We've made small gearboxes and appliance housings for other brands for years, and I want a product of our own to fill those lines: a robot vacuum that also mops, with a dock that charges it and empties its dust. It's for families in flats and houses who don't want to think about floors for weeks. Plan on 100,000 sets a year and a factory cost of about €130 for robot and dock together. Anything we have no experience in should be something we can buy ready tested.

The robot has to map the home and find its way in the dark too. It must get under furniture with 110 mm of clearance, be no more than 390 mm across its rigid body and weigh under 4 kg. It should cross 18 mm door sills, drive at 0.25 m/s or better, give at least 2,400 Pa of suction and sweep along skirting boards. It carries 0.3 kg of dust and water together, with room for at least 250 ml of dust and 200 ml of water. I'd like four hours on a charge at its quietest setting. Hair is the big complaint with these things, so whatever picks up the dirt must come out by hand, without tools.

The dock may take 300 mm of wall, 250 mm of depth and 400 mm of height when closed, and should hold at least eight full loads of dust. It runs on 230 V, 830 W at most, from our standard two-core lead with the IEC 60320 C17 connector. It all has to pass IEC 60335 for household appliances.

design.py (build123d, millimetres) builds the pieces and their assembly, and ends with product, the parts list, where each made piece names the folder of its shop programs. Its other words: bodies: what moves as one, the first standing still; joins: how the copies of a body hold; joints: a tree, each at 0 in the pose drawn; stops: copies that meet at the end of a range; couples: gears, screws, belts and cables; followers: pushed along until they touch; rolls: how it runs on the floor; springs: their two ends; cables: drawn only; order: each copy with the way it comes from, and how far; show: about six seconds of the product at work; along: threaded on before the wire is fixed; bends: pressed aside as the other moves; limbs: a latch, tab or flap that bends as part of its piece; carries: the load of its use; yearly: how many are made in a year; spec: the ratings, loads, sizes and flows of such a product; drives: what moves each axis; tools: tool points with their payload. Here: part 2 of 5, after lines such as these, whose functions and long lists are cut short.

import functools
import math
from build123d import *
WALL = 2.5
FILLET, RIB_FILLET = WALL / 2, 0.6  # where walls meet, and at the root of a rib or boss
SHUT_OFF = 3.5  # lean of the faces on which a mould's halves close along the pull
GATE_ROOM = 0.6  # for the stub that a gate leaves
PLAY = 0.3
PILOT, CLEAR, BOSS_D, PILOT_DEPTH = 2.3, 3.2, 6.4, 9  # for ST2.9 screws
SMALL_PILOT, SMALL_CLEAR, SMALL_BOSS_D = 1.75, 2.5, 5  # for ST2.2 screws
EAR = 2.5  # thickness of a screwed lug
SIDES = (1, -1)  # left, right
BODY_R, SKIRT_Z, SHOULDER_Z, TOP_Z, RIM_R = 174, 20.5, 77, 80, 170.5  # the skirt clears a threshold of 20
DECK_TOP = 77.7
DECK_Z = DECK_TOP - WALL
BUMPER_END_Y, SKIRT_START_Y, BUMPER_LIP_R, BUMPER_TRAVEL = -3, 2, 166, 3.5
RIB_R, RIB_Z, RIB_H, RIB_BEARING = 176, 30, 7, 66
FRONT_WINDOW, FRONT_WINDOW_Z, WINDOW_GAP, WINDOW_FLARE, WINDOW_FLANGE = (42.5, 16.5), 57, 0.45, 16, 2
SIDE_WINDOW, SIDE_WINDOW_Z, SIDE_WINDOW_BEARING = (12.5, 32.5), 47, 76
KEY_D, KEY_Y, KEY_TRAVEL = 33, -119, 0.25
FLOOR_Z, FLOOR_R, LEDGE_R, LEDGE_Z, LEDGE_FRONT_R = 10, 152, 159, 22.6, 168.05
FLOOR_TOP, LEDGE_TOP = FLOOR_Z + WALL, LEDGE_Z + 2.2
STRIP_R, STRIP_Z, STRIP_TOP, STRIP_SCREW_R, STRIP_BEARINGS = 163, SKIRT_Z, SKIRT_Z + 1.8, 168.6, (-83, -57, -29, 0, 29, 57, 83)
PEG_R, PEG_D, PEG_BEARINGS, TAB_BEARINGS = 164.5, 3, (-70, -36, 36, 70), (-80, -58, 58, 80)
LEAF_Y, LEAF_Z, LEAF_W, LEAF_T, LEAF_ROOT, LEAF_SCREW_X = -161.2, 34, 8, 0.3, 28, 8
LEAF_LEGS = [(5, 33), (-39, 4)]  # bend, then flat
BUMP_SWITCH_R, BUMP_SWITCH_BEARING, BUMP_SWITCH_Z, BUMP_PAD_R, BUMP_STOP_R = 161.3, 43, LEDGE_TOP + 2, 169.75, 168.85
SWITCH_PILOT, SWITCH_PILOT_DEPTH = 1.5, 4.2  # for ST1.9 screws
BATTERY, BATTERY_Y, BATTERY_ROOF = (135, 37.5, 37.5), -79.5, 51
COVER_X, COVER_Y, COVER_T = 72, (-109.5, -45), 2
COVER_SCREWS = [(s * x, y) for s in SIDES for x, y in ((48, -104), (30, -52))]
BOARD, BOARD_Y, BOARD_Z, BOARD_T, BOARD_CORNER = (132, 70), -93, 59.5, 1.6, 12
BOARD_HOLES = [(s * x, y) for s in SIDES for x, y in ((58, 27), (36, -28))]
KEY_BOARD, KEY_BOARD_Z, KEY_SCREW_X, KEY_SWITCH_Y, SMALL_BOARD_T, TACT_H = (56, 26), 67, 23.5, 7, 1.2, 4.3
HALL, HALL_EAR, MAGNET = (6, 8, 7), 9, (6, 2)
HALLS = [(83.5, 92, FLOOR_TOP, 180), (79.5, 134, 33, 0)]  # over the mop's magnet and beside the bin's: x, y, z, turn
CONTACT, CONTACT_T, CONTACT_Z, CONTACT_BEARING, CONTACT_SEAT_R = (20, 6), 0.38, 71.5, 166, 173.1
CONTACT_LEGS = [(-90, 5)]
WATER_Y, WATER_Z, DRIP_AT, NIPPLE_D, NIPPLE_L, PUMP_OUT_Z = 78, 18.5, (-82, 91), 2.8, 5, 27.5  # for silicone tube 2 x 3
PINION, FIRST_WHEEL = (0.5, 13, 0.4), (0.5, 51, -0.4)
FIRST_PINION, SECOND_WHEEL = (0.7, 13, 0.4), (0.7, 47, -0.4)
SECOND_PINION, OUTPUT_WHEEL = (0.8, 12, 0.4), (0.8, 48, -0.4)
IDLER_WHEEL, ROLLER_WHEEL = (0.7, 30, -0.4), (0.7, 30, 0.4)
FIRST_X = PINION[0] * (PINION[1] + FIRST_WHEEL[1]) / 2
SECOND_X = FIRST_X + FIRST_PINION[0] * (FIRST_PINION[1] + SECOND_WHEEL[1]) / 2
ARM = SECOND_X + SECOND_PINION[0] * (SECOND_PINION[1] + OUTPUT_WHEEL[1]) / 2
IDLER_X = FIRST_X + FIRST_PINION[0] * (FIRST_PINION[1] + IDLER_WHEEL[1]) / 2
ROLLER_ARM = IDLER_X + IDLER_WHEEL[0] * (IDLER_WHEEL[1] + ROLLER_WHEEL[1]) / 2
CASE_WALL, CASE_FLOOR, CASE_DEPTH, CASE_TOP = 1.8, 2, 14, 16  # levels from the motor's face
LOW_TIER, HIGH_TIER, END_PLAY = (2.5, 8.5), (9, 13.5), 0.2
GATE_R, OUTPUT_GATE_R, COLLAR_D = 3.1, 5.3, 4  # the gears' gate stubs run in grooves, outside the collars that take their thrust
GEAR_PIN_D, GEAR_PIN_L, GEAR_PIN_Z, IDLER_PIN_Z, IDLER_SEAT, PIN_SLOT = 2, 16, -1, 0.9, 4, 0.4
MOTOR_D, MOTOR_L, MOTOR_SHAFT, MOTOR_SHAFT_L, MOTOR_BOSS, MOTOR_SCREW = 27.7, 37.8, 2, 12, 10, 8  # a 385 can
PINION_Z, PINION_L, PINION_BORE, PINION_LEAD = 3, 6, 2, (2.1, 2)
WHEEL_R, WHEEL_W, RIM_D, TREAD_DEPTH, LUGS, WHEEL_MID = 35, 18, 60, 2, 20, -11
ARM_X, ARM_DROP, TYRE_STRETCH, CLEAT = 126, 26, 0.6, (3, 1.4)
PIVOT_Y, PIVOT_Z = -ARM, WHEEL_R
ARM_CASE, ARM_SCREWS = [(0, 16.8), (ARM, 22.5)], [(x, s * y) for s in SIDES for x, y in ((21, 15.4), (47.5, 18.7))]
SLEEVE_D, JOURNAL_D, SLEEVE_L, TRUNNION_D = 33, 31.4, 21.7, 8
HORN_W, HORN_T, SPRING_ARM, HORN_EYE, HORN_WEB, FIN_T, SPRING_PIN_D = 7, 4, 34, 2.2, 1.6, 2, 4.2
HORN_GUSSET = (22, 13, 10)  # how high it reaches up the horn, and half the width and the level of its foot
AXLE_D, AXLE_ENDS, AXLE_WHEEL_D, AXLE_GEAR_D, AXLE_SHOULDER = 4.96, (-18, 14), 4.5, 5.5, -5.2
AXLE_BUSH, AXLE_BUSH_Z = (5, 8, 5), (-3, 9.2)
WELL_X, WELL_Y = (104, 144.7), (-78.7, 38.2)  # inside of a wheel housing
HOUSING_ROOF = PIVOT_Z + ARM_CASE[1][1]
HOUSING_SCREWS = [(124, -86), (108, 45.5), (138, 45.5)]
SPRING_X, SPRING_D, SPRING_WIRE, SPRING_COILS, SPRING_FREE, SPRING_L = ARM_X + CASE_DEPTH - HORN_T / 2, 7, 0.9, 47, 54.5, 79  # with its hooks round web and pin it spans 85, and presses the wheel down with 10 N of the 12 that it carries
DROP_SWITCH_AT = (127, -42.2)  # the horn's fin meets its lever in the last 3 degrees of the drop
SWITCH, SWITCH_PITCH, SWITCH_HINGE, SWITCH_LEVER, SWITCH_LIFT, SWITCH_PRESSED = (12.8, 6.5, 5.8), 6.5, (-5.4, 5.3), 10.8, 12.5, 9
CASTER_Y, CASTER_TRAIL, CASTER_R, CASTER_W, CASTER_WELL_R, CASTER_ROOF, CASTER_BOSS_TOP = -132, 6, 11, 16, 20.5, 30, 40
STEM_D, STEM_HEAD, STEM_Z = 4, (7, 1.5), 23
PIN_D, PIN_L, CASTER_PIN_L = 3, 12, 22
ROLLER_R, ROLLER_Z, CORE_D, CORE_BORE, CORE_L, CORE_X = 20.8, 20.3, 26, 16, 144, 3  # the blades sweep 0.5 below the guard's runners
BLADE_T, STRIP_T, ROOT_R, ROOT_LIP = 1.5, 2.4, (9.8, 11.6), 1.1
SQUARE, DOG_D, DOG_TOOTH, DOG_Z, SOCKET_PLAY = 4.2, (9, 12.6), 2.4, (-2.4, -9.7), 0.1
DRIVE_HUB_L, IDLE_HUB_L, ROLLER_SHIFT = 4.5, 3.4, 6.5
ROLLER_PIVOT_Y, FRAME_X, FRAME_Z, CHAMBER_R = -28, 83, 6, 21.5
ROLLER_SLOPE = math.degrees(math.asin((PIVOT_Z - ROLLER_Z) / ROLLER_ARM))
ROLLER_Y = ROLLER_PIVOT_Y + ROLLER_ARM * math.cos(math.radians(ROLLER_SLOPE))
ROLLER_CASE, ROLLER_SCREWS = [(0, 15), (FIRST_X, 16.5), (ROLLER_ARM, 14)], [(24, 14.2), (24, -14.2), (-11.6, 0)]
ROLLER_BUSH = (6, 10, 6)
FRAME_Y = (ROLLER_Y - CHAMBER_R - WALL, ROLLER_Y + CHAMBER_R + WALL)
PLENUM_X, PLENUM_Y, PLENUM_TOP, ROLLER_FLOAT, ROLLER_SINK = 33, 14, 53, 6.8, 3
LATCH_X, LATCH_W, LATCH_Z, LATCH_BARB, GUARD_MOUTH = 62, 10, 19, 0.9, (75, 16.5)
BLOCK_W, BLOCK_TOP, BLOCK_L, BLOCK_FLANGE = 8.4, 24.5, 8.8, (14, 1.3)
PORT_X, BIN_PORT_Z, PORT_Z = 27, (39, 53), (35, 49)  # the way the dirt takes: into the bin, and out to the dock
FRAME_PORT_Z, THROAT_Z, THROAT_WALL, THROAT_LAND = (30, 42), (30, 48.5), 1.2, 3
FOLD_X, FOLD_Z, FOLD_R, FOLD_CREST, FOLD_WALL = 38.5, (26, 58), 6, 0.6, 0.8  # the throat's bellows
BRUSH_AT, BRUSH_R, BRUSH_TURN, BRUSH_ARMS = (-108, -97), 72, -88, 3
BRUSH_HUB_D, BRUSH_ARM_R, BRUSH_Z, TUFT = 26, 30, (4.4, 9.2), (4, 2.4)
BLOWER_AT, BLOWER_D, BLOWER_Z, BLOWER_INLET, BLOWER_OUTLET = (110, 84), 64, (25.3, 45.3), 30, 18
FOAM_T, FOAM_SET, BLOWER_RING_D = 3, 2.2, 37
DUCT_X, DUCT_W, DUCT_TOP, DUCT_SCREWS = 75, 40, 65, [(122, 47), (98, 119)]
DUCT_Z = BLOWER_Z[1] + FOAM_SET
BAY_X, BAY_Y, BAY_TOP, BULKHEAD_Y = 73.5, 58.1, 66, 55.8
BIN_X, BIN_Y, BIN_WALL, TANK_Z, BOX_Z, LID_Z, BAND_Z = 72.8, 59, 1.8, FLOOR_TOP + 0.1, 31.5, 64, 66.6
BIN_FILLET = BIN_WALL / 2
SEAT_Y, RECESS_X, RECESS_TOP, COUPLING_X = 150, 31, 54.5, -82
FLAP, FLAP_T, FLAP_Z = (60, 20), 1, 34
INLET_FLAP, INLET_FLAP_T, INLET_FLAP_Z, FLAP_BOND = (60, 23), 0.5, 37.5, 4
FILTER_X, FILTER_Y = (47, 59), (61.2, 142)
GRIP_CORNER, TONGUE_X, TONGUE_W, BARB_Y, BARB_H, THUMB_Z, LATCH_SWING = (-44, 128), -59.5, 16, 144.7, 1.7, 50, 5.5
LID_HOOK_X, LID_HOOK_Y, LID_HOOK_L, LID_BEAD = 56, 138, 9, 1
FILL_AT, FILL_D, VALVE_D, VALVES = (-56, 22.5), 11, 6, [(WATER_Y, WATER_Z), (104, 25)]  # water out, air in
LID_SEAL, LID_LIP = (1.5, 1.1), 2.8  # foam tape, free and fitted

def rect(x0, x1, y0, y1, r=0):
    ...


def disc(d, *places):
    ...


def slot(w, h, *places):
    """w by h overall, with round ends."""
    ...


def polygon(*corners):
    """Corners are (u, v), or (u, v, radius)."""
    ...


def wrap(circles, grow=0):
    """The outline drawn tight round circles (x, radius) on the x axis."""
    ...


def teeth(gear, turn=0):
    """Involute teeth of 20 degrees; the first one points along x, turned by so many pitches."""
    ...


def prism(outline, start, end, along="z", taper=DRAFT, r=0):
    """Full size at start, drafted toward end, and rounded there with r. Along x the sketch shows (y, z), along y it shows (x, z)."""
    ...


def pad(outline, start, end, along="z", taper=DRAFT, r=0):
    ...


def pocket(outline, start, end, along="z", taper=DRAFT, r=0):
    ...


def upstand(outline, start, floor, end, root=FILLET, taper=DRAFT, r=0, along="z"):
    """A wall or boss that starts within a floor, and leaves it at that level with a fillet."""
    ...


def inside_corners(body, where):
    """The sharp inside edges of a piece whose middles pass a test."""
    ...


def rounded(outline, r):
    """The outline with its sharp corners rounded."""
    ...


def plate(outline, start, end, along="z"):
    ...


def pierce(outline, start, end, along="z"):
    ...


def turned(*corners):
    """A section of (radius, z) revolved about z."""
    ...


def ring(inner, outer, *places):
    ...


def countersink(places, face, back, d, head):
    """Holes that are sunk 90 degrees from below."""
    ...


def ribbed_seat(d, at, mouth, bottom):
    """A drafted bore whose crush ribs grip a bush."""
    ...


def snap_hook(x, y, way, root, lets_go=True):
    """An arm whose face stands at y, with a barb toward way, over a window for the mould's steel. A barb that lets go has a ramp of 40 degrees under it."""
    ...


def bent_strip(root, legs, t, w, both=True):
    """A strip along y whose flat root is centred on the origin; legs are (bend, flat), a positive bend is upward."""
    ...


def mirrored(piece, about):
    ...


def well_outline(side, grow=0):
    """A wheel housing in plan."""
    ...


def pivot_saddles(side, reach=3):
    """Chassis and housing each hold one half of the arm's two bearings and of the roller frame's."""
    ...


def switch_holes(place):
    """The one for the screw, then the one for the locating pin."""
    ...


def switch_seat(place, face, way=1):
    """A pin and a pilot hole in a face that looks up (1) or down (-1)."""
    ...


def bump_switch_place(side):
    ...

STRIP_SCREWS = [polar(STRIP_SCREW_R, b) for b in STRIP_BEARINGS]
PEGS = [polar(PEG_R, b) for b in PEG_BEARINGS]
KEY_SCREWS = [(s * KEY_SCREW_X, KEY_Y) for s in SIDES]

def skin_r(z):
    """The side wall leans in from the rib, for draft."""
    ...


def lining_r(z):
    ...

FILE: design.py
def make_key():
    """One cap lies on the power and the home switch; its flange has play under the deck, so that neither is held down."""
    stem_z, flange = KEY_BOARD_Z + SMALL_BOARD_T + TACT_H, DECK_Z - PLAY
    with BuildPart() as key:
        add(turned((KEY_D / 2 - 1.5, flange - 1.4), (KEY_D / 2 + 2, flange - 1.4), (KEY_D / 2 + 2, flange), (KEY_D / 2, flange), (KEY_D / 2 - 0.05, TOP_Z + 0.2, 0.5), (0, TOP_Z + 0.2), (0, TOP_Z - 1.5), (KEY_D / 2 - 1.6, TOP_Z - 1.5)))
        pad(disc(2.4, (0, KEY_SWITCH_Y), (0, -KEY_SWITCH_Y)), TOP_Z - 1.5, stem_z)
        for side in SIDES:  # forks astride the board's bosses keep the stems over the switches
            plate(rect(side * (KEY_D / 2 + 0.5), side * (KEY_SCREW_X + 2), -4.8, 4.8, 1) - slot(12, SMALL_BOSS_D + 0.5, (side * (KEY_SCREW_X + 3.2), 0)), flange - 1.4, flange)
    return key.part


def bumper_room():
    return turned((0, SKIRT_Z), (lining_r(SKIRT_Z), SKIRT_Z), (lining_r(76.2), 76.2), (RIM_R - 0.8, DECK_TOP + 0.1), (0, DECK_TOP + 0.1))


def window_opening(size, z, grow=0, flare=0):
    grow += (WALL + 1.5) * math.tan(math.radians(flare))
    return prism(slot(size[0] + 2 * grow, size[1] + 2 * grow, (0, z)), -BODY_R - 1, 6 - BODY_R, "y", flare)


WINDOWS = [(0, FRONT_WINDOW, FRONT_WINDOW_Z)] + [(s * SIDE_WINDOW_BEARING, SIDE_WINDOW, SIDE_WINDOW_Z) for s in SIDES]


def make_bumper():
    low, high = RIB_Z - RIB_H / 2, RIB_Z + RIB_H / 2
    with BuildPart() as bumper:
        add(turned((0, SKIRT_Z), (skin_r(SKIRT_Z), SKIRT_Z), (BODY_R, RIB_Z), (skin_r(SHOULDER_Z), SHOULDER_Z, 2), (RIM_R, TOP_Z, 2), (0, TOP_Z)))
        rib = polygon((BODY_R - 1, low), (RIB_R - 0.05, low, 1.6), (RIB_R, RIB_Z), (RIB_R - 0.05, high, 1.6), (BODY_R - 1, high))
        revolve(Rot(0, 0, -90 - RIB_BEARING) * (Plane.XZ * rib), Axis.Z, 2 * RIB_BEARING)
        for side in SIDES:  # the rib's round ends
            with Locations(Rot(0, 0, side * RIB_BEARING) * Pos(0, 0, RIB_Z) * Rot(90, 0, 0)):
                add(turned((0, BODY_R - 1), (RIB_H / 2 - 0.1, BODY_R - 1), (RIB_H / 2 - 0.1, RIB_R - 0.15, 1.6), (0, RIB_R - 0.15)))
        add(bumper_room(), mode=Mode.SUBTRACT)
        pierce(disc(2 * BUMPER_LIP_R), SKIRT_Z, TOP_Z)
        pierce(rect(-190, 190, BUMPER_END_Y, 190), SKIRT_Z, TOP_Z)
        for bearing, size, z in WINDOWS:
            with Locations(Rot(0, 0, bearing)):
                add(window_opening(size, z, WINDOW_GAP, WINDOW_FLARE), mode=Mode.SUBTRACT)
        for bearing in STRIP_BEARINGS:  # bosses for the strip
            lug = polygon((-2.4, -BODY_R + 1), (2.4, -BODY_R + 1), (2.4, 2.4 - STRIP_SCREW_R, 2.2), (-2.4, 2.4 - STRIP_SCREW_R, 2.2))
            pad(Rot(0, 0, bearing) * lug, STRIP_TOP + 5.5, STRIP_TOP)
        pierce(disc(SMALL_PILOT, *STRIP_SCREWS), STRIP_TOP, STRIP_TOP + 5.5)
        pierce(rect(-3, 3, -lining_r(STRIP_TOP) - GATE_ROOM, -STRIP_SCREW_R, 0.4), SKIRT_Z, STRIP_TOP)  # clears the strip's gate
        for side in SIDES:  # pads that press the switches' levers
            x = (bump_switch_place(side) * Pos(5, 8)).position.X
            plate(rect(x - 2.75, x + 2.75, -BODY_R, 0) & ring(2 * BUMP_PAD_R, 2 * BODY_R - WALL), BUMP_SWITCH_Z + 1.1, BUMP_SWITCH_Z + SWITCH[2])
    return bumper.part


def window(size, z):
    """Infrared-passing lens, with a flange that is welded behind the bumper's wall."""
    band = lambda inner, outer: turned(*[(lining_r(h) + r, h) for h, r in ((SKIRT_Z, inner), (SKIRT_Z, outer), (SHOULDER_Z, outer), (SHOULDER_Z, inner))])
    with BuildPart() as lens:
        add(window_opening(size, z) & band(-0.5, WALL - 0.6))
        add(window_opening(size, z, WINDOW_FLANGE) & band(-1.1, 0))
    return lens.part


def make_front_window():
    return window(FRONT_WINDOW, FRONT_WINDOW_Z)


def make_side_window():
    return window(SIDE_WINDOW, SIDE_WINDOW_Z)


def make_bumper_strip():
    """Reaches under the chassis ledge; its pegs guide the bumper and hold it against its spring."""
    with BuildPart() as strip:
        plate(ring(2 * STRIP_R - 1, 2 * lining_r(STRIP_TOP) - 0.3) & rect(-190, 190, -190, BUMPER_END_Y - 8), STRIP_Z, STRIP_TOP)
        plate(disc(PEG_D, *PEGS), STRIP_TOP, LEDGE_TOP + 0.4)
        countersink(STRIP_SCREWS, STRIP_Z, STRIP_TOP, 2.3, 4)
    return strip.part


def make_bumper_spring():
    with BuildPart() as leaf:
        add(bent_strip(LEAF_ROOT, LEAF_LEGS, LEAF_T, LEAF_W))
        pierce(disc(SMALL_CLEAR, (0, LEAF_SCREW_X), (0, -LEAF_SCREW_X)), 0, LEAF_T)
    return leaf.part


def make_charging_contact():
    with BuildPart() as contact:
        add(bent_strip(CONTACT[0], CONTACT_LEGS, CONTACT_T, CONTACT[1]))
    return contact.part


def make_battery_cover():
    with BuildPart() as cover:
        plate(rect(-COVER_X, COVER_X, *COVER_Y, 6), FLOOR_Z, FLOOR_Z + COVER_T)
        for x in (-50, -25, 0, 25, 50):  # the pack rests on these ribs
            plate(rect(x - 0.6, x + 0.6, BATTERY_Y - 17, BATTERY_Y + 17), FLOOR_Z + COVER_T, BATTERY_ROOF - 1 - BATTERY[2])
        countersink(COVER_SCREWS, FLOOR_Z, FLOOR_Z + COVER_T, CLEAR, 5.7)
    return cover.part


def make_battery_pad():
    with BuildPart() as foam:
        plate(rect(-50, 50, -8, 8, 2), 0, 1.5)
    return foam.part


def circuit_board(size, t, corner, holes, d=SMALL_CLEAR):
    with BuildPart() as board:
        plate(rect(-size[0] / 2, size[0] / 2, -size[1] / 2, size[1] / 2, corner), 0, t)
        pierce(disc(d, *holes), 0, t)
    return board.part


def make_main_board():
    return circuit_board(BOARD, BOARD_T, BOARD_CORNER, BOARD_HOLES)


def make_key_board():
    return circuit_board(KEY_BOARD, SMALL_BOARD_T, 3, [(x, 0) for x, _ in KEY_SCREWS])


# ---------------------------------------------------------------- wheel modules and caster
# A gear case has its origin on the motor's face, z along the shaft, x toward the output.

def gate_groove(x):
    return ring(COLLAR_D, 2 * GATE_R + 3.6, (x, 0))


def gate_lug(r):
    return slot(r + 1.1, 2.2, ((r + 1.1) / 2, 0))

def gear_case(circles, screws, pins):
    """The tub, motor seat, pin seats and screw bosses that all gear cases share."""
    pad(wrap(circles), CASE_DEPTH, 0, taper=1)
    pad(disc(SMALL_BOSS_D + 0.6, *screws), CASE_DEPTH, 0, taper=1)
    pocket(wrap(circles, -CASE_WALL), CASE_DEPTH, CASE_FLOOR, taper=1, r=CASE_WALL / 2)
    pad(disc(SMALL_BOSS_D, *screws), CASE_FLOOR, CASE_DEPTH, taper=1)
    pocket(disc(SMALL_PILOT + 0.05, *screws), CASE_DEPTH, CASE_FLOOR + 6.5, taper=0.7)
    for x, foot in pins:
        if foot < 0:
            plate(disc(4, (x, 0)), 0, foot - 1)
        pierce(disc(GEAR_PIN_D - 0.03, (x, 0)), CASE_FLOOR, foot)  # blind here and in the lid, so that no pin can walk out
    pierce(disc(MOTOR_BOSS + 0.1) + disc(2.8, (0, MOTOR_SCREW), (0, -MOTOR_SCREW)), 0, CASE_FLOOR)


def gear_lid(circles, screws, pins, shoulder):
    """The plate, its locating lip and the trunnion on which the case swings."""
    plate(wrap(circles) + disc(SMALL_BOSS_D + 0.6, *screws), CASE_DEPTH, CASE_TOP)
    plate((wrap(circles, -CASE_WALL - 0.15) - wrap(circles, -CASE_WALL - 1.15)) & rect(-20, 6, -20, 20) - disc(SMALL_BOSS_D + 1, *screws), CASE_DEPTH, CASE_DEPTH - 1.5)
    pad(disc(TRUNNION_D + 3), CASE_TOP, shoulder, taper=1)
    pad(disc(TRUNNION_D), shoulder, shoulder + 2.9, taper=0.7)
    pocket(disc(TRUNNION_D - 3.6), shoulder + 2.9, CASE_TOP - 0.5)
    pierce(disc(SMALL_CLEAR, *screws), CASE_DEPTH, CASE_TOP)
    for x, foot in pins:
        seat = disc(GEAR_PIN_D + 0.04, (x, 0))
        if foot > 0:  # the idler's seat is a slot along the line of the pins, which takes up the scatter of their distance
            plate(disc(5, (x, 0)), CASE_TOP, shoulder)
            seat = slot(GEAR_PIN_D + PIN_SLOT, GEAR_PIN_D + 0.04, (x, 0))
        pierce(seat, CASE_DEPTH, foot + GEAR_PIN_L + 0.1)
        if x != SECOND_X:
            pierce(gate_groove(x), CASE_DEPTH, CASE_DEPTH + GATE_ROOM)


ARM_PINS, ROLLER_PINS = [(FIRST_X, GEAR_PIN_Z), (SECOND_X, GEAR_PIN_Z)], [(FIRST_X, GEAR_PIN_Z), (IDLER_X, IDLER_PIN_Z)]  # x, and the level of the foot


@functools.cache
def make_left_gear_case():
    axle, w = (ARM, 0), HORN_W / 2
    with BuildPart() as case:
        pad(disc(SLEEVE_D), 0, -SLEEVE_L, taper=0.7)
        pad(disc(JOURNAL_D), -SLEEVE_L, -SLEEVE_L - 3, taper=0.7)
        add(upstand(disc(AXLE_BUSH[1] + 4, axle), CASE_FLOOR / 2, 0, AXLE_BUSH_Z[0] - 1.4, CASE_WALL / 2, taper=1))
        r = SLEEVE_D / 2
        root = polygon((r - 1, 1), (r + 1, 1), (r + 1, 0), (r, 0, CASE_WALL / 2), (r - 0.2, -2), (r - 1, -2))
        revolve(Rot(0, 0, -70) * (Plane.XZ * root), Axis.Z, 140)  # fillet, where the floor reaches past the sleeve
        gear_case(ARM_CASE, ARM_SCREWS, ARM_PINS)
        pierce(gate_groove(SECOND_X), CASE_FLOOR, CASE_FLOOR - GATE_ROOM)
        pocket(disc(MOTOR_D + 0.8), -SLEEVE_L - 3, 0, taper=0.7, r=CASE_WALL / 2)
        ribbed_seat(AXLE_BUSH[1], axle, CASE_FLOOR, AXLE_BUSH_Z[0])
        pierce(disc(AXLE_D + 0.6, axle), AXLE_BUSH_Z[0], AXLE_BUSH_Z[0] - 1.4)
        eye = disc(HORN_EYE, (w - HORN_WEB - HORN_EYE / 2, SPRING_ARM))
        neck, foot, level = HORN_GUSSET
        half = [(foot, level), (w, neck, 3), (w, SPRING_ARM + 4, 1)]
        horn = polygon(*half, *[(-u, *rest) for u, *rest in reversed(half)]) - wrap(ARM_CASE, -1.4)
        pad(horn - eye, CASE_DEPTH, CASE_DEPTH - HORN_T, taper=0.7)  # horn, with an eye for the spring's hook; gussets spread its steady pull into the wall
        pad(rect(0.1 - w, FIN_T + 0.1 - w, ARM_CASE[0][1] - 1.4, SPRING_ARM), CASE_DEPTH - HORN_T, CASE_FLOOR)  # fin that trips the drop switch
    return case.part


def make_right_gear_case():
    return mirrored(make_left_gear_case(), Plane.XZ)


def make_gear_lid():
    with BuildPart() as lid:
        gear_lid(ARM_CASE, ARM_SCREWS, ARM_PINS, WELL_X[1] - ARM_X - 0.4)
        mouth = AXLE_BUSH_Z[1] + GATE_ROOM  # the bush stands proud, and takes the thrust alone
        pad(disc(AXLE_BUSH[1] + 3.6, (ARM, 0)), CASE_DEPTH, mouth)
        ribbed_seat(AXLE_BUSH[1], (ARM, 0), mouth, AXLE_BUSH_Z[1] + AXLE_BUSH[2])
    return lid.part


def make_pinion():
    """Pressed on with the shaft's tail on an anvil; the lead-in squares it up, and the shaft's knurl bites into the 4 mm of reamed land."""
    with BuildPart() as pinion:
        plate(teeth(PINION), 0, PINION_L)
        pierce(disc(PINION_BORE), 0, PINION_L)
        pierce(disc(PINION_LEAD[0]), 0, PINION_LEAD[1])
    return pinion.part


GEAR_FOOT, GEAR_HEAD = CASE_FLOOR + END_PLAY, CASE_DEPTH - END_PLAY


def make_first_gear():
    with BuildPart() as gear:
        plate(teeth(FIRST_WHEEL), LOW_TIER[1] - 4, LOW_TIER[1])
        pierce(ring(7.4, 20), LOW_TIER[1] - 4, LOW_TIER[1] - 2)
        plate(teeth(FIRST_PINION), LOW_TIER[1], GEAR_HEAD)
        plate(disc(5), LOW_TIER[1] - 4, GEAR_FOOT)
        pierce(disc(GEAR_PIN_D + 0.1), 0, CASE_DEPTH)
    return gear.part


def make_second_gear():
    with BuildPart() as gear:
        plate(teeth(SECOND_WHEEL), *HIGH_TIER)
        pierce(ring(7, 26.5), HIGH_TIER[1], HIGH_TIER[1] - 2.4)
        plate(teeth(SECOND_PINION), GEAR_FOOT, HIGH_TIER[0])
        plate(disc(5), HIGH_TIER[1], GEAR_HEAD)
        pierce(disc(GEAR_PIN_D + 0.1), 0, CASE_DEPTH)
    return gear.part


def make_output_gear():
    with BuildPart() as gear:
        plate(teeth(OUTPUT_WHEEL, 0.5), *LOW_TIER)
        for face, inward in zip(LOW_TIER, (1.8, -1.8)):
            pierce(ring(10.5, 31), face, face + inward)
        plate(disc(9.5), GEAR_FOOT, HIGH_TIER[0])
        plate(gate_lug(OUTPUT_GATE_R), sum(LOW_TIER) / 2, HIGH_TIER[0])
        pierce(disc(AXLE_GEAR_D - 0.06), 0, CASE_DEPTH)
    return gear.part


def make_axle():
    """Knurled under the wheel and under the gear; it runs in two sintered bushes."""
    (tip, end), seat, run, hub, c = AXLE_ENDS, AXLE_WHEEL_D / 2, AXLE_D / 2, AXLE_GEAR_D / 2, 0.3
    with BuildPart() as axle:
        add(turned((0, tip), (seat - c, tip), (seat, tip + c), (seat, AXLE_SHOULDER), (run, AXLE_SHOULDER), (run, GEAR_FOOT), (hub, GEAR_FOOT + c), (hub, HIGH_TIER[0]), (run, HIGH_TIER[0]), (run, end), (0, end)))
    return axle.part


def cleats(height, start, end, mode):
    """On each half of the rim, under every second lug: they key the tyre against turning, and against walking off either way."""
    for side in SIDES:
        with PolarLocations(0, LUGS // 2, start_angle=(side < 0) * 180 / LUGS):
            add(prism(disc(RIM_D + 2 * height) & rect(RIM_D / 2 - 1.5, WHEEL_R, -CLEAT[0] / 2, CLEAT[0] / 2), side * start, side * end), mode=mode)


def make_wheel():
    half, r = WHEEL_W / 2, RIM_D / 2
    with BuildPart() as wheel:
        add(turned((0, -7), (4.5, -7), (4.6, -1), (r - 2, -1), (r - 1.9, -half), (r - 0.1, -half), (r, 0), (r - 0.1, half), (r - 1.9, half), (r - 2, 1, 1), (4.6, 1, 1), (4.5, AXLE_SHOULDER - WHEEL_MID), (0, AXLE_SHOULDER - WHEEL_MID)))
        with PolarLocations(0, 8):
            add(prism(rect(4, r - 1.5, -0.7, 0.7), -1, -6))  # spokes
        fillet(wheel.edges().filter_by_position(Axis.Z, -1.01, -0.99), 0.8)
        cleats(CLEAT[1], 0, half - 1, Mode.ADD)
        pierce(disc(AXLE_WHEEL_D - 0.08), -half, half)
        for side in SIDES:  # lead-ins
            pocket(disc(AXLE_WHEEL_D + 0.04), side * 7, side * 2.5, taper=0.7)
    return wheel.part


def make_tyre():
    half, r, tread = WHEEL_W / 2, RIM_D / 2 - TYRE_STRETCH, WHEEL_R - TREAD_DEPTH
    lug = disc(2 * WHEEL_R) & rect(-3.2, 3.2, 1 - tread, -WHEEL_R - 1)
    with BuildPart() as tyre:
        add(turned((r - 0.1, -half), (tread - 0.1, -half), (tread, 0), (tread - 0.1, half), (r - 0.1, half), (r, 0)))
        for side in SIDES:  # two rows of lugs, half a pitch apart
            with PolarLocations(0, LUGS, start_angle=(side < 0) * 180 / LUGS):
                add(prism(lug, 0, side * half))
        cleats(CLEAT[1] - 0.3, half, 0, Mode.SUBTRACT)
    return tyre.part


def drop_switch_place(side):
    return Pos(side * DROP_SWITCH_AT[0], DROP_SWITCH_AT[1], HOUSING_ROOF + WALL + SWITCH[2] / 2) * Rot(180, 90 - 90 * side, 0) * Pos(0, 0, -SWITCH[2] / 2)


SPRING_Y = PIVOT_Y + HORN_W / 2


@functools.cache
def make_left_wheel_housing():
    top, drop = HOUSING_ROOF + WALL, math.radians(ARM_DROP)
    reach = lambda face: PIVOT_Y + (face + (top - PIVOT_Z) * math.sin(drop)) / math.cos(drop)
    hood = lambda grow: prism(rect(WELL_X[0] - grow, ARM_X + grow, -50, 50), PIVOT_Z, TOP_Z) & prism(disc(2 * (WHEEL_R + 1.5 + grow), (0, PIVOT_Z)) & rect(-50, 50, HOUSING_ROOF - 1, TOP_Z), 90, 150, "x", 0)
    with BuildPart() as housing:
        pad(well_outline(1, WALL), PIVOT_Z, top)
        add(hood(WALL))
        for x, y in HOUSING_SCREWS:
            plate(rect(x - 4, x + 4, y + math.copysign(4, y), y - math.copysign(7, y), 2), PIVOT_Z, PIVOT_Z + EAR)
        pocket(well_outline(1), PIVOT_Z, HOUSING_ROOF)
        add(hood(0), mode=Mode.SUBTRACT)
        fillet(inside_corners(housing, lambda at: at.Z > HOUSING_ROOF - 0.1 and WELL_X[0] < at.X < WELL_X[1] and not ARM_X < at.X < ARM_X + 3 and abs(at.Z - top) > 0.1), FILLET)
        add(pivot_saddles(1), mode=Mode.SUBTRACT)
        pierce(disc(CLEAR, *HOUSING_SCREWS), PIVOT_Z, PIVOT_Z + EAR)
        pierce(rect(SPRING_X - HORN_T / 2 - 0.6, SPRING_X + HORN_T / 2 + 0.6, PIVOT_Y - HORN_W / 2 - 0.5, reach(HORN_W / 2)), HOUSING_ROOF, top)  # its end stops the drop
        pierce(rect(ARM_X + CASE_FLOOR - 0.6, SPRING_X, PIVOT_Y - HORN_W / 2 - 0.5, reach(FIN_T + 0.6 - HORN_W / 2)), HOUSING_ROOF, top)
        post_y = SPRING_Y + SPRING_L - 0.05
        pad(slot(SPRING_PIN_D, 8, (SPRING_X, post_y + 4)), top, PIVOT_Z + SPRING_ARM - 1)
        pad(disc(SPRING_PIN_D - 0.2, (SPRING_X, post_y + SPRING_PIN_D / 2)), PIVOT_Z + SPRING_ARM - 1, DECK_Z - PLAY)  # the spring's eye goes over this pin, and the deck keeps it on
        plate(disc(4.4, switch_holes(drop_switch_place(1))[0]), HOUSING_ROOF, top - SWITCH_PILOT_DEPTH)
        switch_seat(drop_switch_place(1), top)
    return housing.part


def make_right_wheel_housing():
    return mirrored(make_left_wheel_housing(), Plane.YZ)


def make_wheel_spring():
    with BuildPart() as spring:
        plate(ring(SPRING_D - 2 * SPRING_WIRE, SPRING_D), 0, SPRING_L)
    return spring.part


def make_caster_fork():
    r, roof, gap = CASTER_WELL_R - 1.5, CASTER_ROOF - 4, CASTER_W / 2 + PLAY
    cheek = polygon((-8, roof), (CASTER_TRAIL + 7, roof), (CASTER_TRAIL + 3.6, CASTER_R - 4, 3), (CASTER_TRAIL - 3.6, CASTER_R - 4, 3))
    with BuildPart() as fork:
        add(turned((0, roof), (r - 2.2, roof), (r - 1.8, 19), (r, 19), (r - 0.4, roof + 2, 2), (4, roof + 2), (4, CASTER_ROOF), (0, CASTER_ROOF)))
        pad(disc(STEM_D + 4), roof, STEM_Z)
        for side in SIDES:
            add(prism(cheek, -15, 15, "x", 0) & prism(rect(side * gap, side * (gap + 2.6), -15, 15), roof, 0))
        pierce(disc(STEM_D - 0.06), STEM_Z, CASTER_ROOF)
        pierce(disc(PIN_D + 0.2, (CASTER_TRAIL, CASTER_R)), -15, 15, "x")
    return fork.part


def make_caster_roller():
    half = CASTER_W / 2
    with BuildPart() as roller:
        with BuildSketch(Plane.XZ):
            with BuildLine():
                ThreePointArc((CASTER_R - 1.8, -half), (CASTER_R, 0), (CASTER_R - 1.8, half))
                Polyline((CASTER_R - 1.8, half), (PIN_D / 2 - 0.02, half), (PIN_D / 2 - 0.02, -half), (CASTER_R - 1.8, -half))
            make_face()
        revolve()
        for side in SIDES:
            pocket(ring(7, 2 * CASTER_R - 6.4), side * half, side)
    return roller.part


def make_caster_stem():
    top = CASTER_BOSS_TOP + PLAY - STEM_Z
    with BuildPart() as stem:
        add(turned((0, 0), (STEM_D / 2 - 0.3, 0), (STEM_D / 2, 0.3), (STEM_D / 2, top), (STEM_HEAD[0] / 2, top), (STEM_HEAD[0] / 2, top + STEM_HEAD[1], 0.5), (0, top + STEM_HEAD[1])))
    return stem.part


# ---------------------------------------------------------------- main roller

ROLLER_PLACE = Plane((FRAME_X, ROLLER_PIVOT_Y, PIVOT_Z), x_dir=Vector(0, 1, 0).rotate(Axis.X, -ROLLER_SLOPE), z_dir=(1, 0, 0)).location
CHEEK_SCREWS = [tuple((ROLLER_PLACE * Pos(*p)).position)[1:] for p in ROLLER_SCREWS[:2]]
HOOK_Y = (FRAME_Y[0] - 1.4, FRAME_Y[1] + 1.4)


def chamber(grow):
    r = CHAMBER_R + grow
    section = disc(2 * r - 0.4, (ROLLER_Y, ROLLER_Z)) + polygon((ROLLER_Y - r, FRAME_Z), (ROLLER_Y + r, FRAME_Z), (ROLLER_Y + r - 0.2, ROLLER_Z), (ROLLER_Y - r + 0.2, ROLLER_Z))
    return prism(section & rect(-10, 60, FRAME_Z, 60), -FRAME_X, FRAME_X, "x", 0)


def roller_room():
    """The chamber's inside, between the cheeks."""
    with BuildPart() as room:
        add(chamber(0) & prism(rect(2 - FRAME_X, FRAME_X - 2, -10, 60), FRAME_Z, PLENUM_TOP))
        fillet([edge for edge in room.edges() if abs(edge.center().X) > FRAME_X - 3 and edge.center().Z > FRAME_Z + 1], FILLET)
    return room.part


def frame_arm_outline():
    """The right cheek runs forward to the pivot; when the frame has sunk, its heel rests on the chassis floor."""
    pivot = Vector(ROLLER_PIVOT_Y, PIVOT_Z)
    heel = [tuple(pivot + (Vector(FRAME_Y[0] + y, FLOOR_TOP) - pivot).rotate(Axis.Z, ROLLER_SINK))[:2] for y in (0, -13)]
    return polygon(*heel, (ROLLER_PIVOT_Y - 7.5, PIVOT_Z - 4), (ROLLER_PIVOT_Y - 7, PIVOT_Z + 7, 5), (ROLLER_Y - 12, PIVOT_Z + 5), (ROLLER_Y - 12, PIVOT_Z))


def left_cheek_outline():
    (y0, z0), (y1, z1) = CHEEK_SCREWS
    return polygon((FRAME_Y[0] + 1, z1 - 4), (y1 - 4, z1 - 4), (y1 - 3.5, z1 + 4), (y0 - 5.5, z0 - 10), (y0 - 4, z0 + 4, 2), (y0 + 4, z0 + 4, 2), (ROLLER_Y - 6, PIVOT_Z))


def make_roller_frame():
    plenum = lambda grow: rect(-PLENUM_X - grow, PLENUM_X + grow, PLENUM_Y - grow, FRAME_Y[1] + grow)
    pivot, shoulder = (ROLLER_PIVOT_Y, PIVOT_Z), WELL_X[0] - WALL - 0.5
    with BuildPart() as frame:
        add(chamber(WALL))
        pad(plenum(0.1), FRAME_Z, PLENUM_TOP)
        for side, outline in ((1, left_cheek_outline()), (-1, frame_arm_outline())):
            add(prism(outline, side * FRAME_X, side * (FRAME_X - 4), "x", 0) & prism(rect(side * (FRAME_X - 2.8), side * (FRAME_X + 5), -50, 50), FRAME_Z, PLENUM_TOP))
            for y, way in zip(HOOK_Y, (1, -1)):  # ledges for the guard's hooks
                pad(rect(side * LATCH_X - 6, side * LATCH_X + 6, y + way * 0.1, y + way * 2), FRAME_Z, LATCH_Z - 0.05)
                pad(rect(side * (LATCH_X + LATCH_W / 2 + 0.2), side * (LATCH_X + 6.6), y - way * 1.4, y + way * 2), FRAME_Z, LATCH_Z - 0.05)
        pad(disc(TRUNNION_D + 3, pivot), -FRAME_X, -shoulder, "x")
        plate(disc(TRUNNION_D, pivot), -shoulder, -shoulder - 3, "x")
        pocket(disc(TRUNNION_D - 3, pivot), -shoulder - 3, -FRAME_X, "x")
        add(roller_room(), mode=Mode.SUBTRACT)
        pocket(rounded(plenum(0.1 - WALL), 2), FRAME_Z, PLENUM_TOP - 2, r=FILLET)
        pierce(port(span=FRAME_PORT_Z), FRAME_Y[1] - 4, FRAME_Y[1] + 1, "y")
        pierce(disc(ROLLER_BUSH[0] + 1, (ROLLER_Y, ROLLER_Z)) + disc(SMALL_CLEAR, *CHEEK_SCREWS), FRAME_X - 3, FRAME_X, "x")
        pierce(rect(ROLLER_Y - BLOCK_W / 2 - 0.1, ROLLER_Y + BLOCK_W / 2 + 0.1, FRAME_Z, BLOCK_TOP + 0.1), 3 - FRAME_X, -FRAME_X, "x")
    return frame.part


def port(grow=0, span=PORT_Z):
    return rect(-PORT_X - grow, PORT_X + grow, span[0] - grow, span[1] + grow, 2 + grow)


def make_roller_gear_case():
    with BuildPart() as case:
        gear_case(ROLLER_CASE, ROLLER_SCREWS, ROLLER_PINS)
        plate(ring(GEAR_PIN_D - 0.03, 5, (IDLER_X, 0)), CASE_FLOOR, IDLER_SEAT)
        pocket(disc(SMALL_PILOT + 0.05, *ROLLER_SCREWS[:2]), 0, CASE_FLOOR + 5.4, taper=0.7)  # for the screws through the frame's cheek
        pad(disc(ROLLER_BUSH[1] + 3.8, (ROLLER_ARM, 0)), CASE_FLOOR, CASE_FLOOR + ROLLER_BUSH[2], taper=1)
        ribbed_seat(ROLLER_BUSH[1], (ROLLER_ARM, 0), CASE_FLOOR + ROLLER_BUSH[2], CASE_FLOOR)
        pierce(disc(ROLLER_BUSH[0] + 0.6, (ROLLER_ARM, 0)), 0, CASE_FLOOR)
    return case.part


def make_roller_gear_lid():
    with BuildPart() as lid:
        gear_lid(ROLLER_CASE, ROLLER_SCREWS, ROLLER_PINS, WELL_X[0] - WALL - 0.5 - FRAME_X)
        pierce(disc(4.15, (ROLLER_ARM, 0)), CASE_DEPTH, CASE_TOP)
    return lid.part


def make_idler_gear():
    with BuildPart() as gear:
        plate(teeth(IDLER_WHEEL, 0.5), *HIGH_TIER)
        pierce(ring(6, 15), HIGH_TIER[1], HIGH_TIER[1] - 2.4)
        plate(disc(5), HIGH_TIER[1], GEAR_HEAD)
        plate(gate_lug(GATE_R), HIGH_TIER[0], GEAR_HEAD)
        plate(disc(3.7), HIGH_TIER[0], IDLER_SEAT + END_PLAY)
        pierce(disc(GEAR_PIN_D + 0.1), 0, CASE_DEPTH)
    return gear.part


SQUARE_END = DOG_Z[1] + 0.2


def square_end(grow=0):
    half = SQUARE / 2 + grow
    return rect(-half, half, -half, half, 0.4)


def splines(grow=0):
    (root, tip), half = (d / 2 + grow for d in DOG_D), DOG_TOOTH / 2 + grow
    return disc(2 * root) + [Rot(0, 0, 60 * k) * rect(-tip, tip, -half, half, 0.5 + grow) for k in range(3)]


def make_roller_gear():
    """Acetal, so that its journal doesn't swell in the sintered bush; the drive dog is pressed on its square."""
    with BuildPart() as gear:
        plate(teeth(ROLLER_WHEEL), *HIGH_TIER)
        pierce(ring(7, 16), HIGH_TIER[1], HIGH_TIER[1] - 2.4)
        plate(disc(9), CASE_FLOOR + ROLLER_BUSH[2] + END_PLAY, HIGH_TIER[0])
        plate(disc(ROLLER_BUSH[0] - 0.1), HIGH_TIER[0], CASE_FLOOR + 1)
        pad(disc(ROLLER_BUSH[0] - 0.1), CASE_FLOOR + 1, -2, taper=0.7)
        pad(square_end(), -2, SQUARE_END)
        plate(disc(6), HIGH_TIER[1], GEAR_HEAD)
        plate(disc(4), GEAR_HEAD, CASE_TOP)
        pocket(disc(2), CASE_TOP, -1)
    return gear.part


def make_drive_dog():
    (root, tip), (small, large) = DOG_Z, (d / 2 for d in DOG_D)
    with BuildPart() as dog:
        pad(splines(), root, tip)
        add(turned((0, root), (large + 1, root), (large + 1, tip + 1.8), (small + 0.1, tip), (0, tip)), mode=Mode.INTERSECT)  # lead-in
        pocket(square_end(-0.03), -2, tip)
    return dog.part


def rooted(t, tip, grow=0):
    """A row's section: its T-shaped root is keyed in the core."""
    return rect(ROOT_R[0] - grow, ROOT_R[1] + grow, -t / 2 - ROOT_LIP - grow, t / 2 + ROOT_LIP + grow) + rect(ROOT_R[0], tip, -t / 2 - grow, t / 2 + grow)


def roller_core_section():
    return ring(CORE_BORE, CORE_D) - [Rot(0, 0, 60 * k) * rooted(t, CORE_D, 0.1) for k, t in enumerate((BLADE_T, STRIP_T) * 3)]


def make_roller_core():
    with BuildPart() as core:
        plate(roller_core_section(), -CORE_L / 2, CORE_L / 2)
    return core.part


def make_roller_blade():
    with BuildPart() as blade:
        plate(rooted(BLADE_T, ROLLER_R), -CORE_L / 2, CORE_L / 2)
    return blade.part


def roller_cap(hub, length):
    plate(disc(CORE_D + 4), 0, 2)  # it shuts the rows in
    plate(disc(hub), 2, length)
    pad(disc(CORE_BORE - 0.04), 0, -9)


SOCKET_FLOOR = FRAME_X + DOG_Z[1] - CORE_X - CORE_L / 2 - 0.5


def make_drive_cap():
    """Its socket sits 6 deep on the six splines of the drive dog."""
    with BuildPart() as cap:
        roller_cap(17, DRIVE_HUB_L)
        pocket(disc(CORE_BORE - 3.6), -9, SOCKET_FLOOR - 1.6, taper=2)
        pocket(splines(SOCKET_PLAY), DRIVE_HUB_L, SOCKET_FLOOR)
    return cap.part


def make_idle_cap():
    with BuildPart() as cap:
        roller_cap(8, IDLE_HUB_L)
        pocket(disc(CORE_BORE - 3.6), -9, IDLE_HUB_L - PIN_L / 2)
        pocket(ring(7, CORE_BORE - 3.8), IDLE_HUB_L - PIN_L / 2, 0)
        pierce(disc(PIN_D - 0.04), IDLE_HUB_L, -9)
    return cap.part


def make_bearing_block():
    """Goes up into the right cheek with the roller, and slides in with it onto the dog; the guard holds it up, and holds it in."""
    (low, high), (w, t) = (FRAME_Z - ROLLER_Z, BLOCK_TOP - ROLLER_Z), BLOCK_FLANGE
    with BuildPart() as block:
        pad(rect(-BLOCK_W / 2, BLOCK_W / 2, low, high), BLOCK_L, 0)
        plate(rect(-w / 2, w / 2, low, high + 2), BLOCK_L, BLOCK_L + t)
        pocket(rect(2 - BLOCK_W / 2, BLOCK_W / 2 - 2, low + 2, -4), 0, BLOCK_L - 0.5)
        pierce(disc(PIN_D + 0.1), BLOCK_L + t, 4)
        pocket(disc(PIN_D + 0.8), 0, 4)
    return block.part


GUARD_HOOKS = [(s * LATCH_X, y, way) for s in SIDES for y, way in zip(HOOK_Y, (1, -1))]


def make_roller_guard():
    low = FRAME_Z - WALL
    with BuildPart() as guard:
        plate(polygon((HOOK_Y[0] - 1.5, FRAME_Z), (FRAME_Y[1] + 0.4, FRAME_Z), (FRAME_Y[1] + 0.4, low), (HOOK_Y[0] + 0.5, low), (HOOK_Y[0] - 1.5, FRAME_Z - 1.2)), -FRAME_X, FRAME_X - 0.2, "x")
        for side in SIDES:
            plate(rect(side * LATCH_X - 6.5, side * LATCH_X + 6.5, FRAME_Y[1] - 2, HOOK_Y[1] + 1.5), low, FRAME_Z)
        pierce(rect(CORE_X - GUARD_MOUTH[0], CORE_X + GUARD_MOUTH[0], ROLLER_Y - GUARD_MOUTH[1], ROLLER_Y + GUARD_MOUTH[1] + BLADE_T, 1), low, FRAME_Z)
        runner = polygon((ROLLER_Y - 22, low), (ROLLER_Y - 7, 0, 10), (ROLLER_Y + 7, 0, 10), (ROLLER_Y + 20, low))
        for side in SIDES:  # runners on which the head rides, and fingers between the cheek and the bearing block's flange
            add(prism(runner, -FRAME_X, FRAME_X, "x", 0) & prism(rect(side * (FRAME_X - 3.4), side * (FRAME_X - 1.2), -10, 60), low, -1))
            pad(rect(2.4 - FRAME_X, BLOCK_L - 0.1 - FRAME_X, ROLLER_Y + side * (BLOCK_W / 2 + 0.4), ROLLER_Y + side * (BLOCK_W / 2 + 2.4)), FRAME_Z, FRAME_Z + 9)
        for x, y, way in GUARD_HOOKS:  # pulled down at the rear, it swings off the front hooks
            snap_hook(x, y, way, FRAME_Z, lets_go=way < 0)
    return guard.part


def make_guard_lip():
    with BuildPart() as lip:
        plate(rect(1.5 - GUARD_MOUTH[0], GUARD_MOUTH[0] - 1.5, 0.1, FRAME_Z), 0, BLADE_T)
    return lip.part


THROAT_Y = (FRAME_Y[1] - 0.3, FRAME_Y[1] + 0.6, BULKHEAD_Y - 1.6, BULKHEAD_Y + 0.3, BIN_Y + 0.7)  # front flange, rear flange, rear lip


def passage(*sections):
    """Through sections (y, outline)."""
    with BuildPart() as way:
        loft([Plane.XZ.offset(-y) * outline for y, outline in sections], ruled=True)
    return way.part


def throat_fold(wall=0):
    """The room in the bellows, or with a wall its outside."""
    face, front, rear, waist, _ = THROAT_Y
    mouth, neck = port(0.5 + wall, THROAT_Z), port(0.4 + wall, BIN_PORT_Z)
    crest = rect(-FOLD_X - wall, FOLD_X + wall, FOLD_Z[0] - wall, FOLD_Z[1] + wall, FOLD_R + wall)
    middle, flank = (front + rear) / 2, 0.8 * wall
    return passage((face, mouth), (front - flank, mouth), *[(middle - s * (FOLD_CREST / 2 + flank), crest) for s in SIDES], (rear + flank, neck), (waist, neck))


def throat_lip(wall=0):
    return passage(*[(y, port(step + wall, BIN_PORT_Z)) for y, step in zip(THROAT_Y[3:], (0.4, 2))])


def make_throat():
    """A bellows of 30 Shore A, which folds as the frame floats: its front flange is taped to the frame, its rear one glued to the chassis, and its lip seals on the bin."""
    with BuildPart() as throat:
        add([throat_fold(FOLD_WALL), throat_lip(THROAT_WALL)])
        plate(port(0.5 + THROAT_LAND, THROAT_Z), *THROAT_Y[:2], "y")
        plate(port(7, BIN_PORT_Z), *THROAT_Y[2:4], "y")
        add([throat_fold(), throat_lip()], mode=Mode.SUBTRACT)
    return throat.part


# ---------------------------------------------------------------- side brush

BRUSH_SEAT, BRUSH_NECK = 7.3, BRUSH_Z[1] + 8  # the hub seats on the shaft's end, and its gate clears the shoulder
BRUSH_CLIP_Z, BRUSH_BARB, BRUSH_WAIST = BRUSH_Z[1] + 6, 0.5, 3.1  # the hub clips into a waist under that shoulder


def make_brush_hub():
    (low, high), w = BRUSH_Z, TUFT[0] / 2
    with BuildPart() as hub:
        add(turned((0, BRUSH_SEAT - 1.5), (4.5, BRUSH_SEAT - 1.5), (4.5, high - 1.8), (BRUSH_HUB_D / 2 - 2.4, high - 1.8), (BRUSH_HUB_D / 2 - 1.8, low), (BRUSH_HUB_D / 2, low), (BRUSH_HUB_D / 2 - 0.6, high, 1), (4.5, high), (4.4, BRUSH_NECK), (0, BRUSH_NECK)))
        with PolarLocations(0, BRUSH_ARMS):
            add(prism(rect(BRUSH_HUB_D / 2 - 1.5, BRUSH_ARM_R, -w - 1.2, w + 1.2), low, low + TUFT[1] + 1.3))
            add(prism(rect(BRUSH_HUB_D / 2 + 1, BRUSH_ARM_R + 1, -w - 0.03, w + 0.03), low, low + TUFT[1], taper=0), mode=Mode.SUBTRACT)
        half = SQUARE / 2 + 0.05
        pierce(rect(-half, half, -half, half), BRUSH_SEAT, BRUSH_NECK)
        for side in SIDES:  # tongues that clip onto the shaft, each over a window for the mould's steel
            pierce(rect(0, side * 5, -half, half), high, BRUSH_NECK)
            pierce(rect(side, side * half, -1.9, 1.9), low, BRUSH_SEAT)
            tongue = [(half, high - 0.5), (half, BRUSH_CLIP_Z), (half - BRUSH_BARB, BRUSH_CLIP_Z + BRUSH_BARB), (half - BRUSH_BARB, BRUSH_CLIP_Z + 0.8),
                      (half + 0.1, BRUSH_NECK), (half + 1.1, BRUSH_NECK), (half + 1.3, high - 0.5)]
            plate(polygon(*[(side * x, z) for x, z in tongue]), -1.3, 1.3, "y")
    return hub.part


# ---------------------------------------------------------------- air way, bin, tank and mop

def duct_room():
    x, y = BLOWER_AT
    half = DUCT_W / 2 - 2
    plan = Pos(x, y) * wrap([(DUCT_X - x, half), (0, half - 0.4)])
    with BuildPart() as room:
        plate(plan & rect(DUCT_X, BODY_R, 0, BODY_R), DUCT_Z, DUCT_TOP)
        add(prism(rect(0, BODY_R, DUCT_Z + 2, DUCT_TOP - 2), DUCT_X, x + half + 1, "x"), mode=Mode.INTERSECT)
        fillet(room.edges().filter_by(lambda edge: edge.center().X > DUCT_X + 1 and abs((edge % 0.5).Z) < 0.5), 1)
    return room.part


def make_air_duct():
    """Leads from the bin's clean side down into the blower, and clamps the blower on its foam."""
    x, y = BLOWER_AT
    with BuildPart() as duct:
        pad(rect(DUCT_X - 2, x, y - DUCT_W / 2, y + DUCT_W / 2) + disc(DUCT_W, BLOWER_AT), DUCT_Z, DUCT_TOP)
        pierce(rect(DUCT_X - 3, DUCT_X, 0, BODY_R), DUCT_Z, DUCT_TOP)
        for ear_x, ear_y in DUCT_SCREWS:
            plate(polygon((x - 10, y), (x + 10, y), (ear_x + 5.5, ear_y + math.copysign(4, ear_y - y), 3), (ear_x - 5.5, ear_y + math.copysign(4, ear_y - y), 3)), DUCT_Z, DUCT_Z + EAR)
        add(duct_room(), mode=Mode.SUBTRACT)
        pierce(disc(BLOWER_INLET, BLOWER_AT) + disc(CLEAR, *DUCT_SCREWS), DUCT_Z, DUCT_Z + 3)
    return duct.part


def make_duct_gasket():
    w, h = DUCT_W / 2, (DUCT_TOP - DUCT_Z) / 2
    with BuildPart() as foam:
        plate(rect(-w - 1, w + 1, -h - 0.5, h + 0.5, 2) - rect(2.5 - w, w - 2.5, 2.5 - h, h - 2.5, 1), 0, FOAM_T)
    return foam.part


def make_blower_ring():
    with BuildPart() as foam:
        plate(ring(BLOWER_INLET + 0.5, BLOWER_RING_D), 0, FOAM_T)
    return foam.part


def bin_outline(grow=0):
    return rect(-BIN_X - grow, BIN_X + grow, BIN_Y - grow, 2 * BODY_R, 4 + grow) & disc(2 * (BODY_R + grow))

def make_tank():
    """250 ml; the dust box is welded on as its roof."""
    floor = TANK_Z + BIN_WALL
    keel = lambda inset: turned((0, TANK_Z + inset), (BODY_R - 6 - inset / 2, TANK_Z + inset), (BODY_R + 1 - inset, SKIRT_Z + 1 + inset / 2), (BODY_R + 1, BOX_Z + 1), (0, BOX_Z + 1))
    with BuildPart() as tank:
        add(prism(bin_outline(), BOX_Z, TANK_Z, r=BIN_FILLET + BIN_WALL) & keel(0))
        add(prism(bin_outline(-BIN_WALL), BOX_Z, TANK_Z) & keel(BIN_WALL), mode=Mode.SUBTRACT)
        fillet(tank.edges().filter_by_position(Axis.Z, floor - 0.01, floor + 0.01), BIN_FILLET)
        pocket(bin_outline(-BIN_WALL) & rect(-BIN_X, 0, WATER_Y - 5, WATER_Y + 5), BOX_Z, floor)  # flat behind the water valve's flange
        for x in (-35, 0, 35):  # baffles
            add(upstand(rect(x - 0.7, x + 0.7, 90, 140), floor - 0.5, floor, BOX_Z - 6, RIB_FILLET))
        pierce(disc(FILL_D, FILL_AT), BIN_Y - 1, BIN_Y + 3, "y")
        pierce(disc(VALVE_D, *VALVES), -BIN_X - 1, 3 - BIN_X, "x")
    return tank.part


def port_recess():
    return prism(rect(-RECESS_X, RECESS_X, BOX_Z + BIN_WALL, RECESS_TOP + 0.2, 1.2), BODY_R + 1, SEAT_Y, "y", r=BIN_FILLET / 2)


def port_tower(grow=0):
    return rect(-RECESS_X - BIN_WALL - grow, RECESS_X + BIN_WALL + grow, SEAT_Y - BIN_WALL - grow, BODY_R + 5)


def bin_outlet():
    return rect(BLOWER_AT[1] - DUCT_W / 2 + 3, BLOWER_AT[1] + DUCT_W / 2 - 3, DUCT_Z + 2.5, LID_Z - 3.2, 2)


def dust_room(inset=0):
    """Inside the dust box's wall, which steps round the finger recess in its rear right corner."""
    grow = BIN_WALL + inset
    return bin_outline(-grow) - rect(-BODY_R, GRIP_CORNER[0] + grow, GRIP_CORNER[1] - grow, 2 * BODY_R, grow)


def finger_recess():
    return prism(rect(-BIN_X - 10, GRIP_CORNER[0], BOX_Z + BIN_WALL, LID_Z + 5, 1.5), BODY_R + 1, GRIP_CORNER[1], "y", r=BIN_FILLET)


BIN_MAGNET = (BIN_X - BIN_WALL - 0.3, HALLS[1][1], BOX_Z + BIN_WALL + MAGNET[0] / 2)


def make_dust_box():
    """300 ml. Dirt comes in at the front, air leaves through the filter on the left, and the dock empties it at the rear."""
    floor, bead, (corner_x, corner_y) = BOX_Z + BIN_WALL, LID_Z - LID_HOOK_L + 0.05, GRIP_CORNER
    with BuildPart() as box:
        pad(bin_outline(), LID_Z, BOX_Z)
        partition = rect(FILTER_X[0] - 2.3, BIN_X, FILTER_Y[1] + 0.3, FILTER_Y[1] + 1.8, 0.7)  # closes the clean side
        pocket(rounded(dust_room() - port_tower() - partition, BIN_FILLET + 0.4), LID_Z, floor, r=BIN_FILLET)
        pocket(dust_room(0.05), LID_Z, LID_Z - 3)  # room for the lid's lip and its seal
        pocket(dust_room(0.05) & port_tower(3), LID_Z, RECESS_TOP + 2, r=BIN_FILLET)
        plate(bin_outline(-BIN_WALL - 0.15) - bin_outline(-BIN_WALL - 1.35), BOX_Z, BOX_Z - 2)  # tongue of the weld
        x, y, z = BIN_MAGNET
        seats = rect(FILTER_X[0] - 1, FILTER_X[1] + 1, BIN_Y, FILTER_Y[1] + 0.3) + rect(x - 2, BIN_X, y - 4, y + 4)
        pocket(dust_room() & seats, LID_Z, floor)  # filter and magnet sit in square corners
        for guide in (FILTER_X[0] - 1.7, FILTER_X[1] + 0.1):  # guides of the filter
            for y0, y1 in ((BIN_Y + 1, FILTER_Y[0] + 3), (FILTER_Y[1] - 3, FILTER_Y[1] + 1)):
                pad(rect(guide, guide + 1.6, y0, y1), floor, LID_Z - 6)
        plate(rect(x - MAGNET[1] - 1.2, x + 1, y - 4.3, y + 4.3) - rect(x - MAGNET[1], x + 2, y - 3.1, y + 3.1), floor, z)  # pocket of the magnet
        add([port_recess(), finger_recess()], mode=Mode.SUBTRACT)
        half = [(2.5, floor - 0.8), (2.5, floor + 0.35), (0.9, floor + 0.35, BIN_FILLET), (0.9, THUMB_Z - 4.8)]
        stop = polygon(*half, *[(-u, *rest) for u, *rest in reversed(half)])
        pad(Pos(TONGUE_X, 0) * stop, corner_y - 0.5, BARB_Y + 12, "y")  # stops the latch before it is overbent
        for side in SIDES:  # beads for the lid's hooks
            pad(rect(side * LID_HOOK_X - 6, side * LID_HOOK_X + 6, BIN_Y - LID_BEAD, BIN_Y + 1), LID_Z, bead)
        plate(rect(corner_x - 0.3 - LID_BEAD, corner_x + 0.5, corner_y - 0.5, LID_HOOK_Y + 6), LID_Z, bead)
        pierce(port(span=BIN_PORT_Z), BIN_Y - 1, BIN_Y + 3, "y")
        pierce(port(), SEAT_Y - 3, SEAT_Y + 1, "y")
        pierce(bin_outlet(), BIN_X - 3, BIN_X + 1, "x")
    return box.part


def rim_band(start, end):
    """A band inside the dust box's wall, between two distances from it."""
    return dust_room(start) - dust_room(end)


def make_bin_seal():
    """Stuck round the lid's lip; it seals the lid."""
    with BuildPart() as tape:
        plate(rim_band(LID_SEAL[1] - LID_SEAL[0], LID_SEAL[1]), LID_Z, LID_Z - LID_LIP)
    return tape.part


LID_HOOK_ROOT = LATCH_Z - LID_HOOK_L
LID_HOOKS = [Pos(x, y, LID_Z + LID_HOOK_ROOT) * Rot(0, 0, turn) * Rot(0, 180, 0)
             for x, y, turn in (*[(s * LID_HOOK_X, BIN_Y - LID_BEAD - 0.1, 0) for s in SIDES], (GRIP_CORNER[0] - 0.4 - LID_BEAD, LID_HOOK_Y, -90))]


def latch_flanks():
    """The latch narrows from its tongue down to its ledge."""
    return prism(rect(TONGUE_X - TONGUE_W / 2, TONGUE_X + TONGUE_W / 2, GRIP_CORNER[1], BODY_R + 30), LID_Z, THUMB_Z - 2, taper=SHUT_OFF)


def make_bin_lid():
    """Two hooks at the front hinge it on the dust box, and a third by the latch holds it shut."""
    top, (x0, x1), (corner_x, corner_y) = LID_Z + 2, (TONGUE_X - TONGUE_W / 2, TONGUE_X + TONGUE_W / 2), GRIP_CORNER
    with BuildPart() as lid:
        plate(bin_outline() - rect(-BODY_R, corner_x - 4, corner_y, 2 * BODY_R), LID_Z, top)
        plate(rim_band(LID_SEAL[1], LID_SEAL[1] + 1.1), LID_Z, LID_Z - LID_LIP)
        plate(rect(FILTER_X[0] - 2, BIN_X - 3.5, FILTER_Y[1] + 0.3, FILTER_Y[1] + 1.7), LID_Z, LID_Z - 2.9)
        for side in SIDES:
            plate(rect(side * LID_HOOK_X - 7.5, side * LID_HOOK_X + 7.5, BIN_Y - 2.8, BIN_Y + 1), LID_Z, top)
        with Locations(*LID_HOOKS):
            snap_hook(0, 0, 1, LID_HOOK_ROOT)
        # the latch: a tongue with a barb, cranked down to a ledge that a finger presses and pulls
        plate(rect(x0, x1, corner_y, BARB_Y + 3.5), LID_Z, top)
        plate(polygon((BARB_Y, top), (BARB_Y, top + BARB_H), (BARB_Y - 0.8, top + BARB_H), (BARB_Y - 4.5, top)), x0, x1, "x")
        crank = polygon((BARB_Y + 1.5, LID_Z), (BARB_Y + 3.5, LID_Z), (BARB_Y + 3.7, THUMB_Z), (BODY_R, THUMB_Z), (BODY_R, THUMB_Z - 2), (BARB_Y + 1.7, THUMB_Z - 2))
        add(prism(crank, x0, x1, "x", 0) & latch_flanks() & prism(disc(2 * BODY_R - 0.6), LID_Z, THUMB_Z - 2))
        plate(ring(2 * BODY_R - 4.6, 2 * BODY_R - 1.2) & rect(x0 + 1.5, x1 - 1.5, corner_y, BODY_R), THUMB_Z, THUMB_Z + 2.5)
    return lid.part


def make_flap():
    """Rubber, bonded along its top edge; it springs shut by itself."""
    with BuildPart() as flap:
        plate(rect(-FLAP[0] / 2, FLAP[0] / 2, 0, FLAP[1], 2), 0, FLAP_T)
    return flap.part


def make_inlet_flap():
    """Thin enough to swing wide at 100 Pa; it falls shut when the blower stops."""
    with BuildPart() as flap:
        plate(rect(-INLET_FLAP[0] / 2, INLET_FLAP[0] / 2, 0, INLET_FLAP[1], 2), 0, INLET_FLAP_T)
    return flap.part
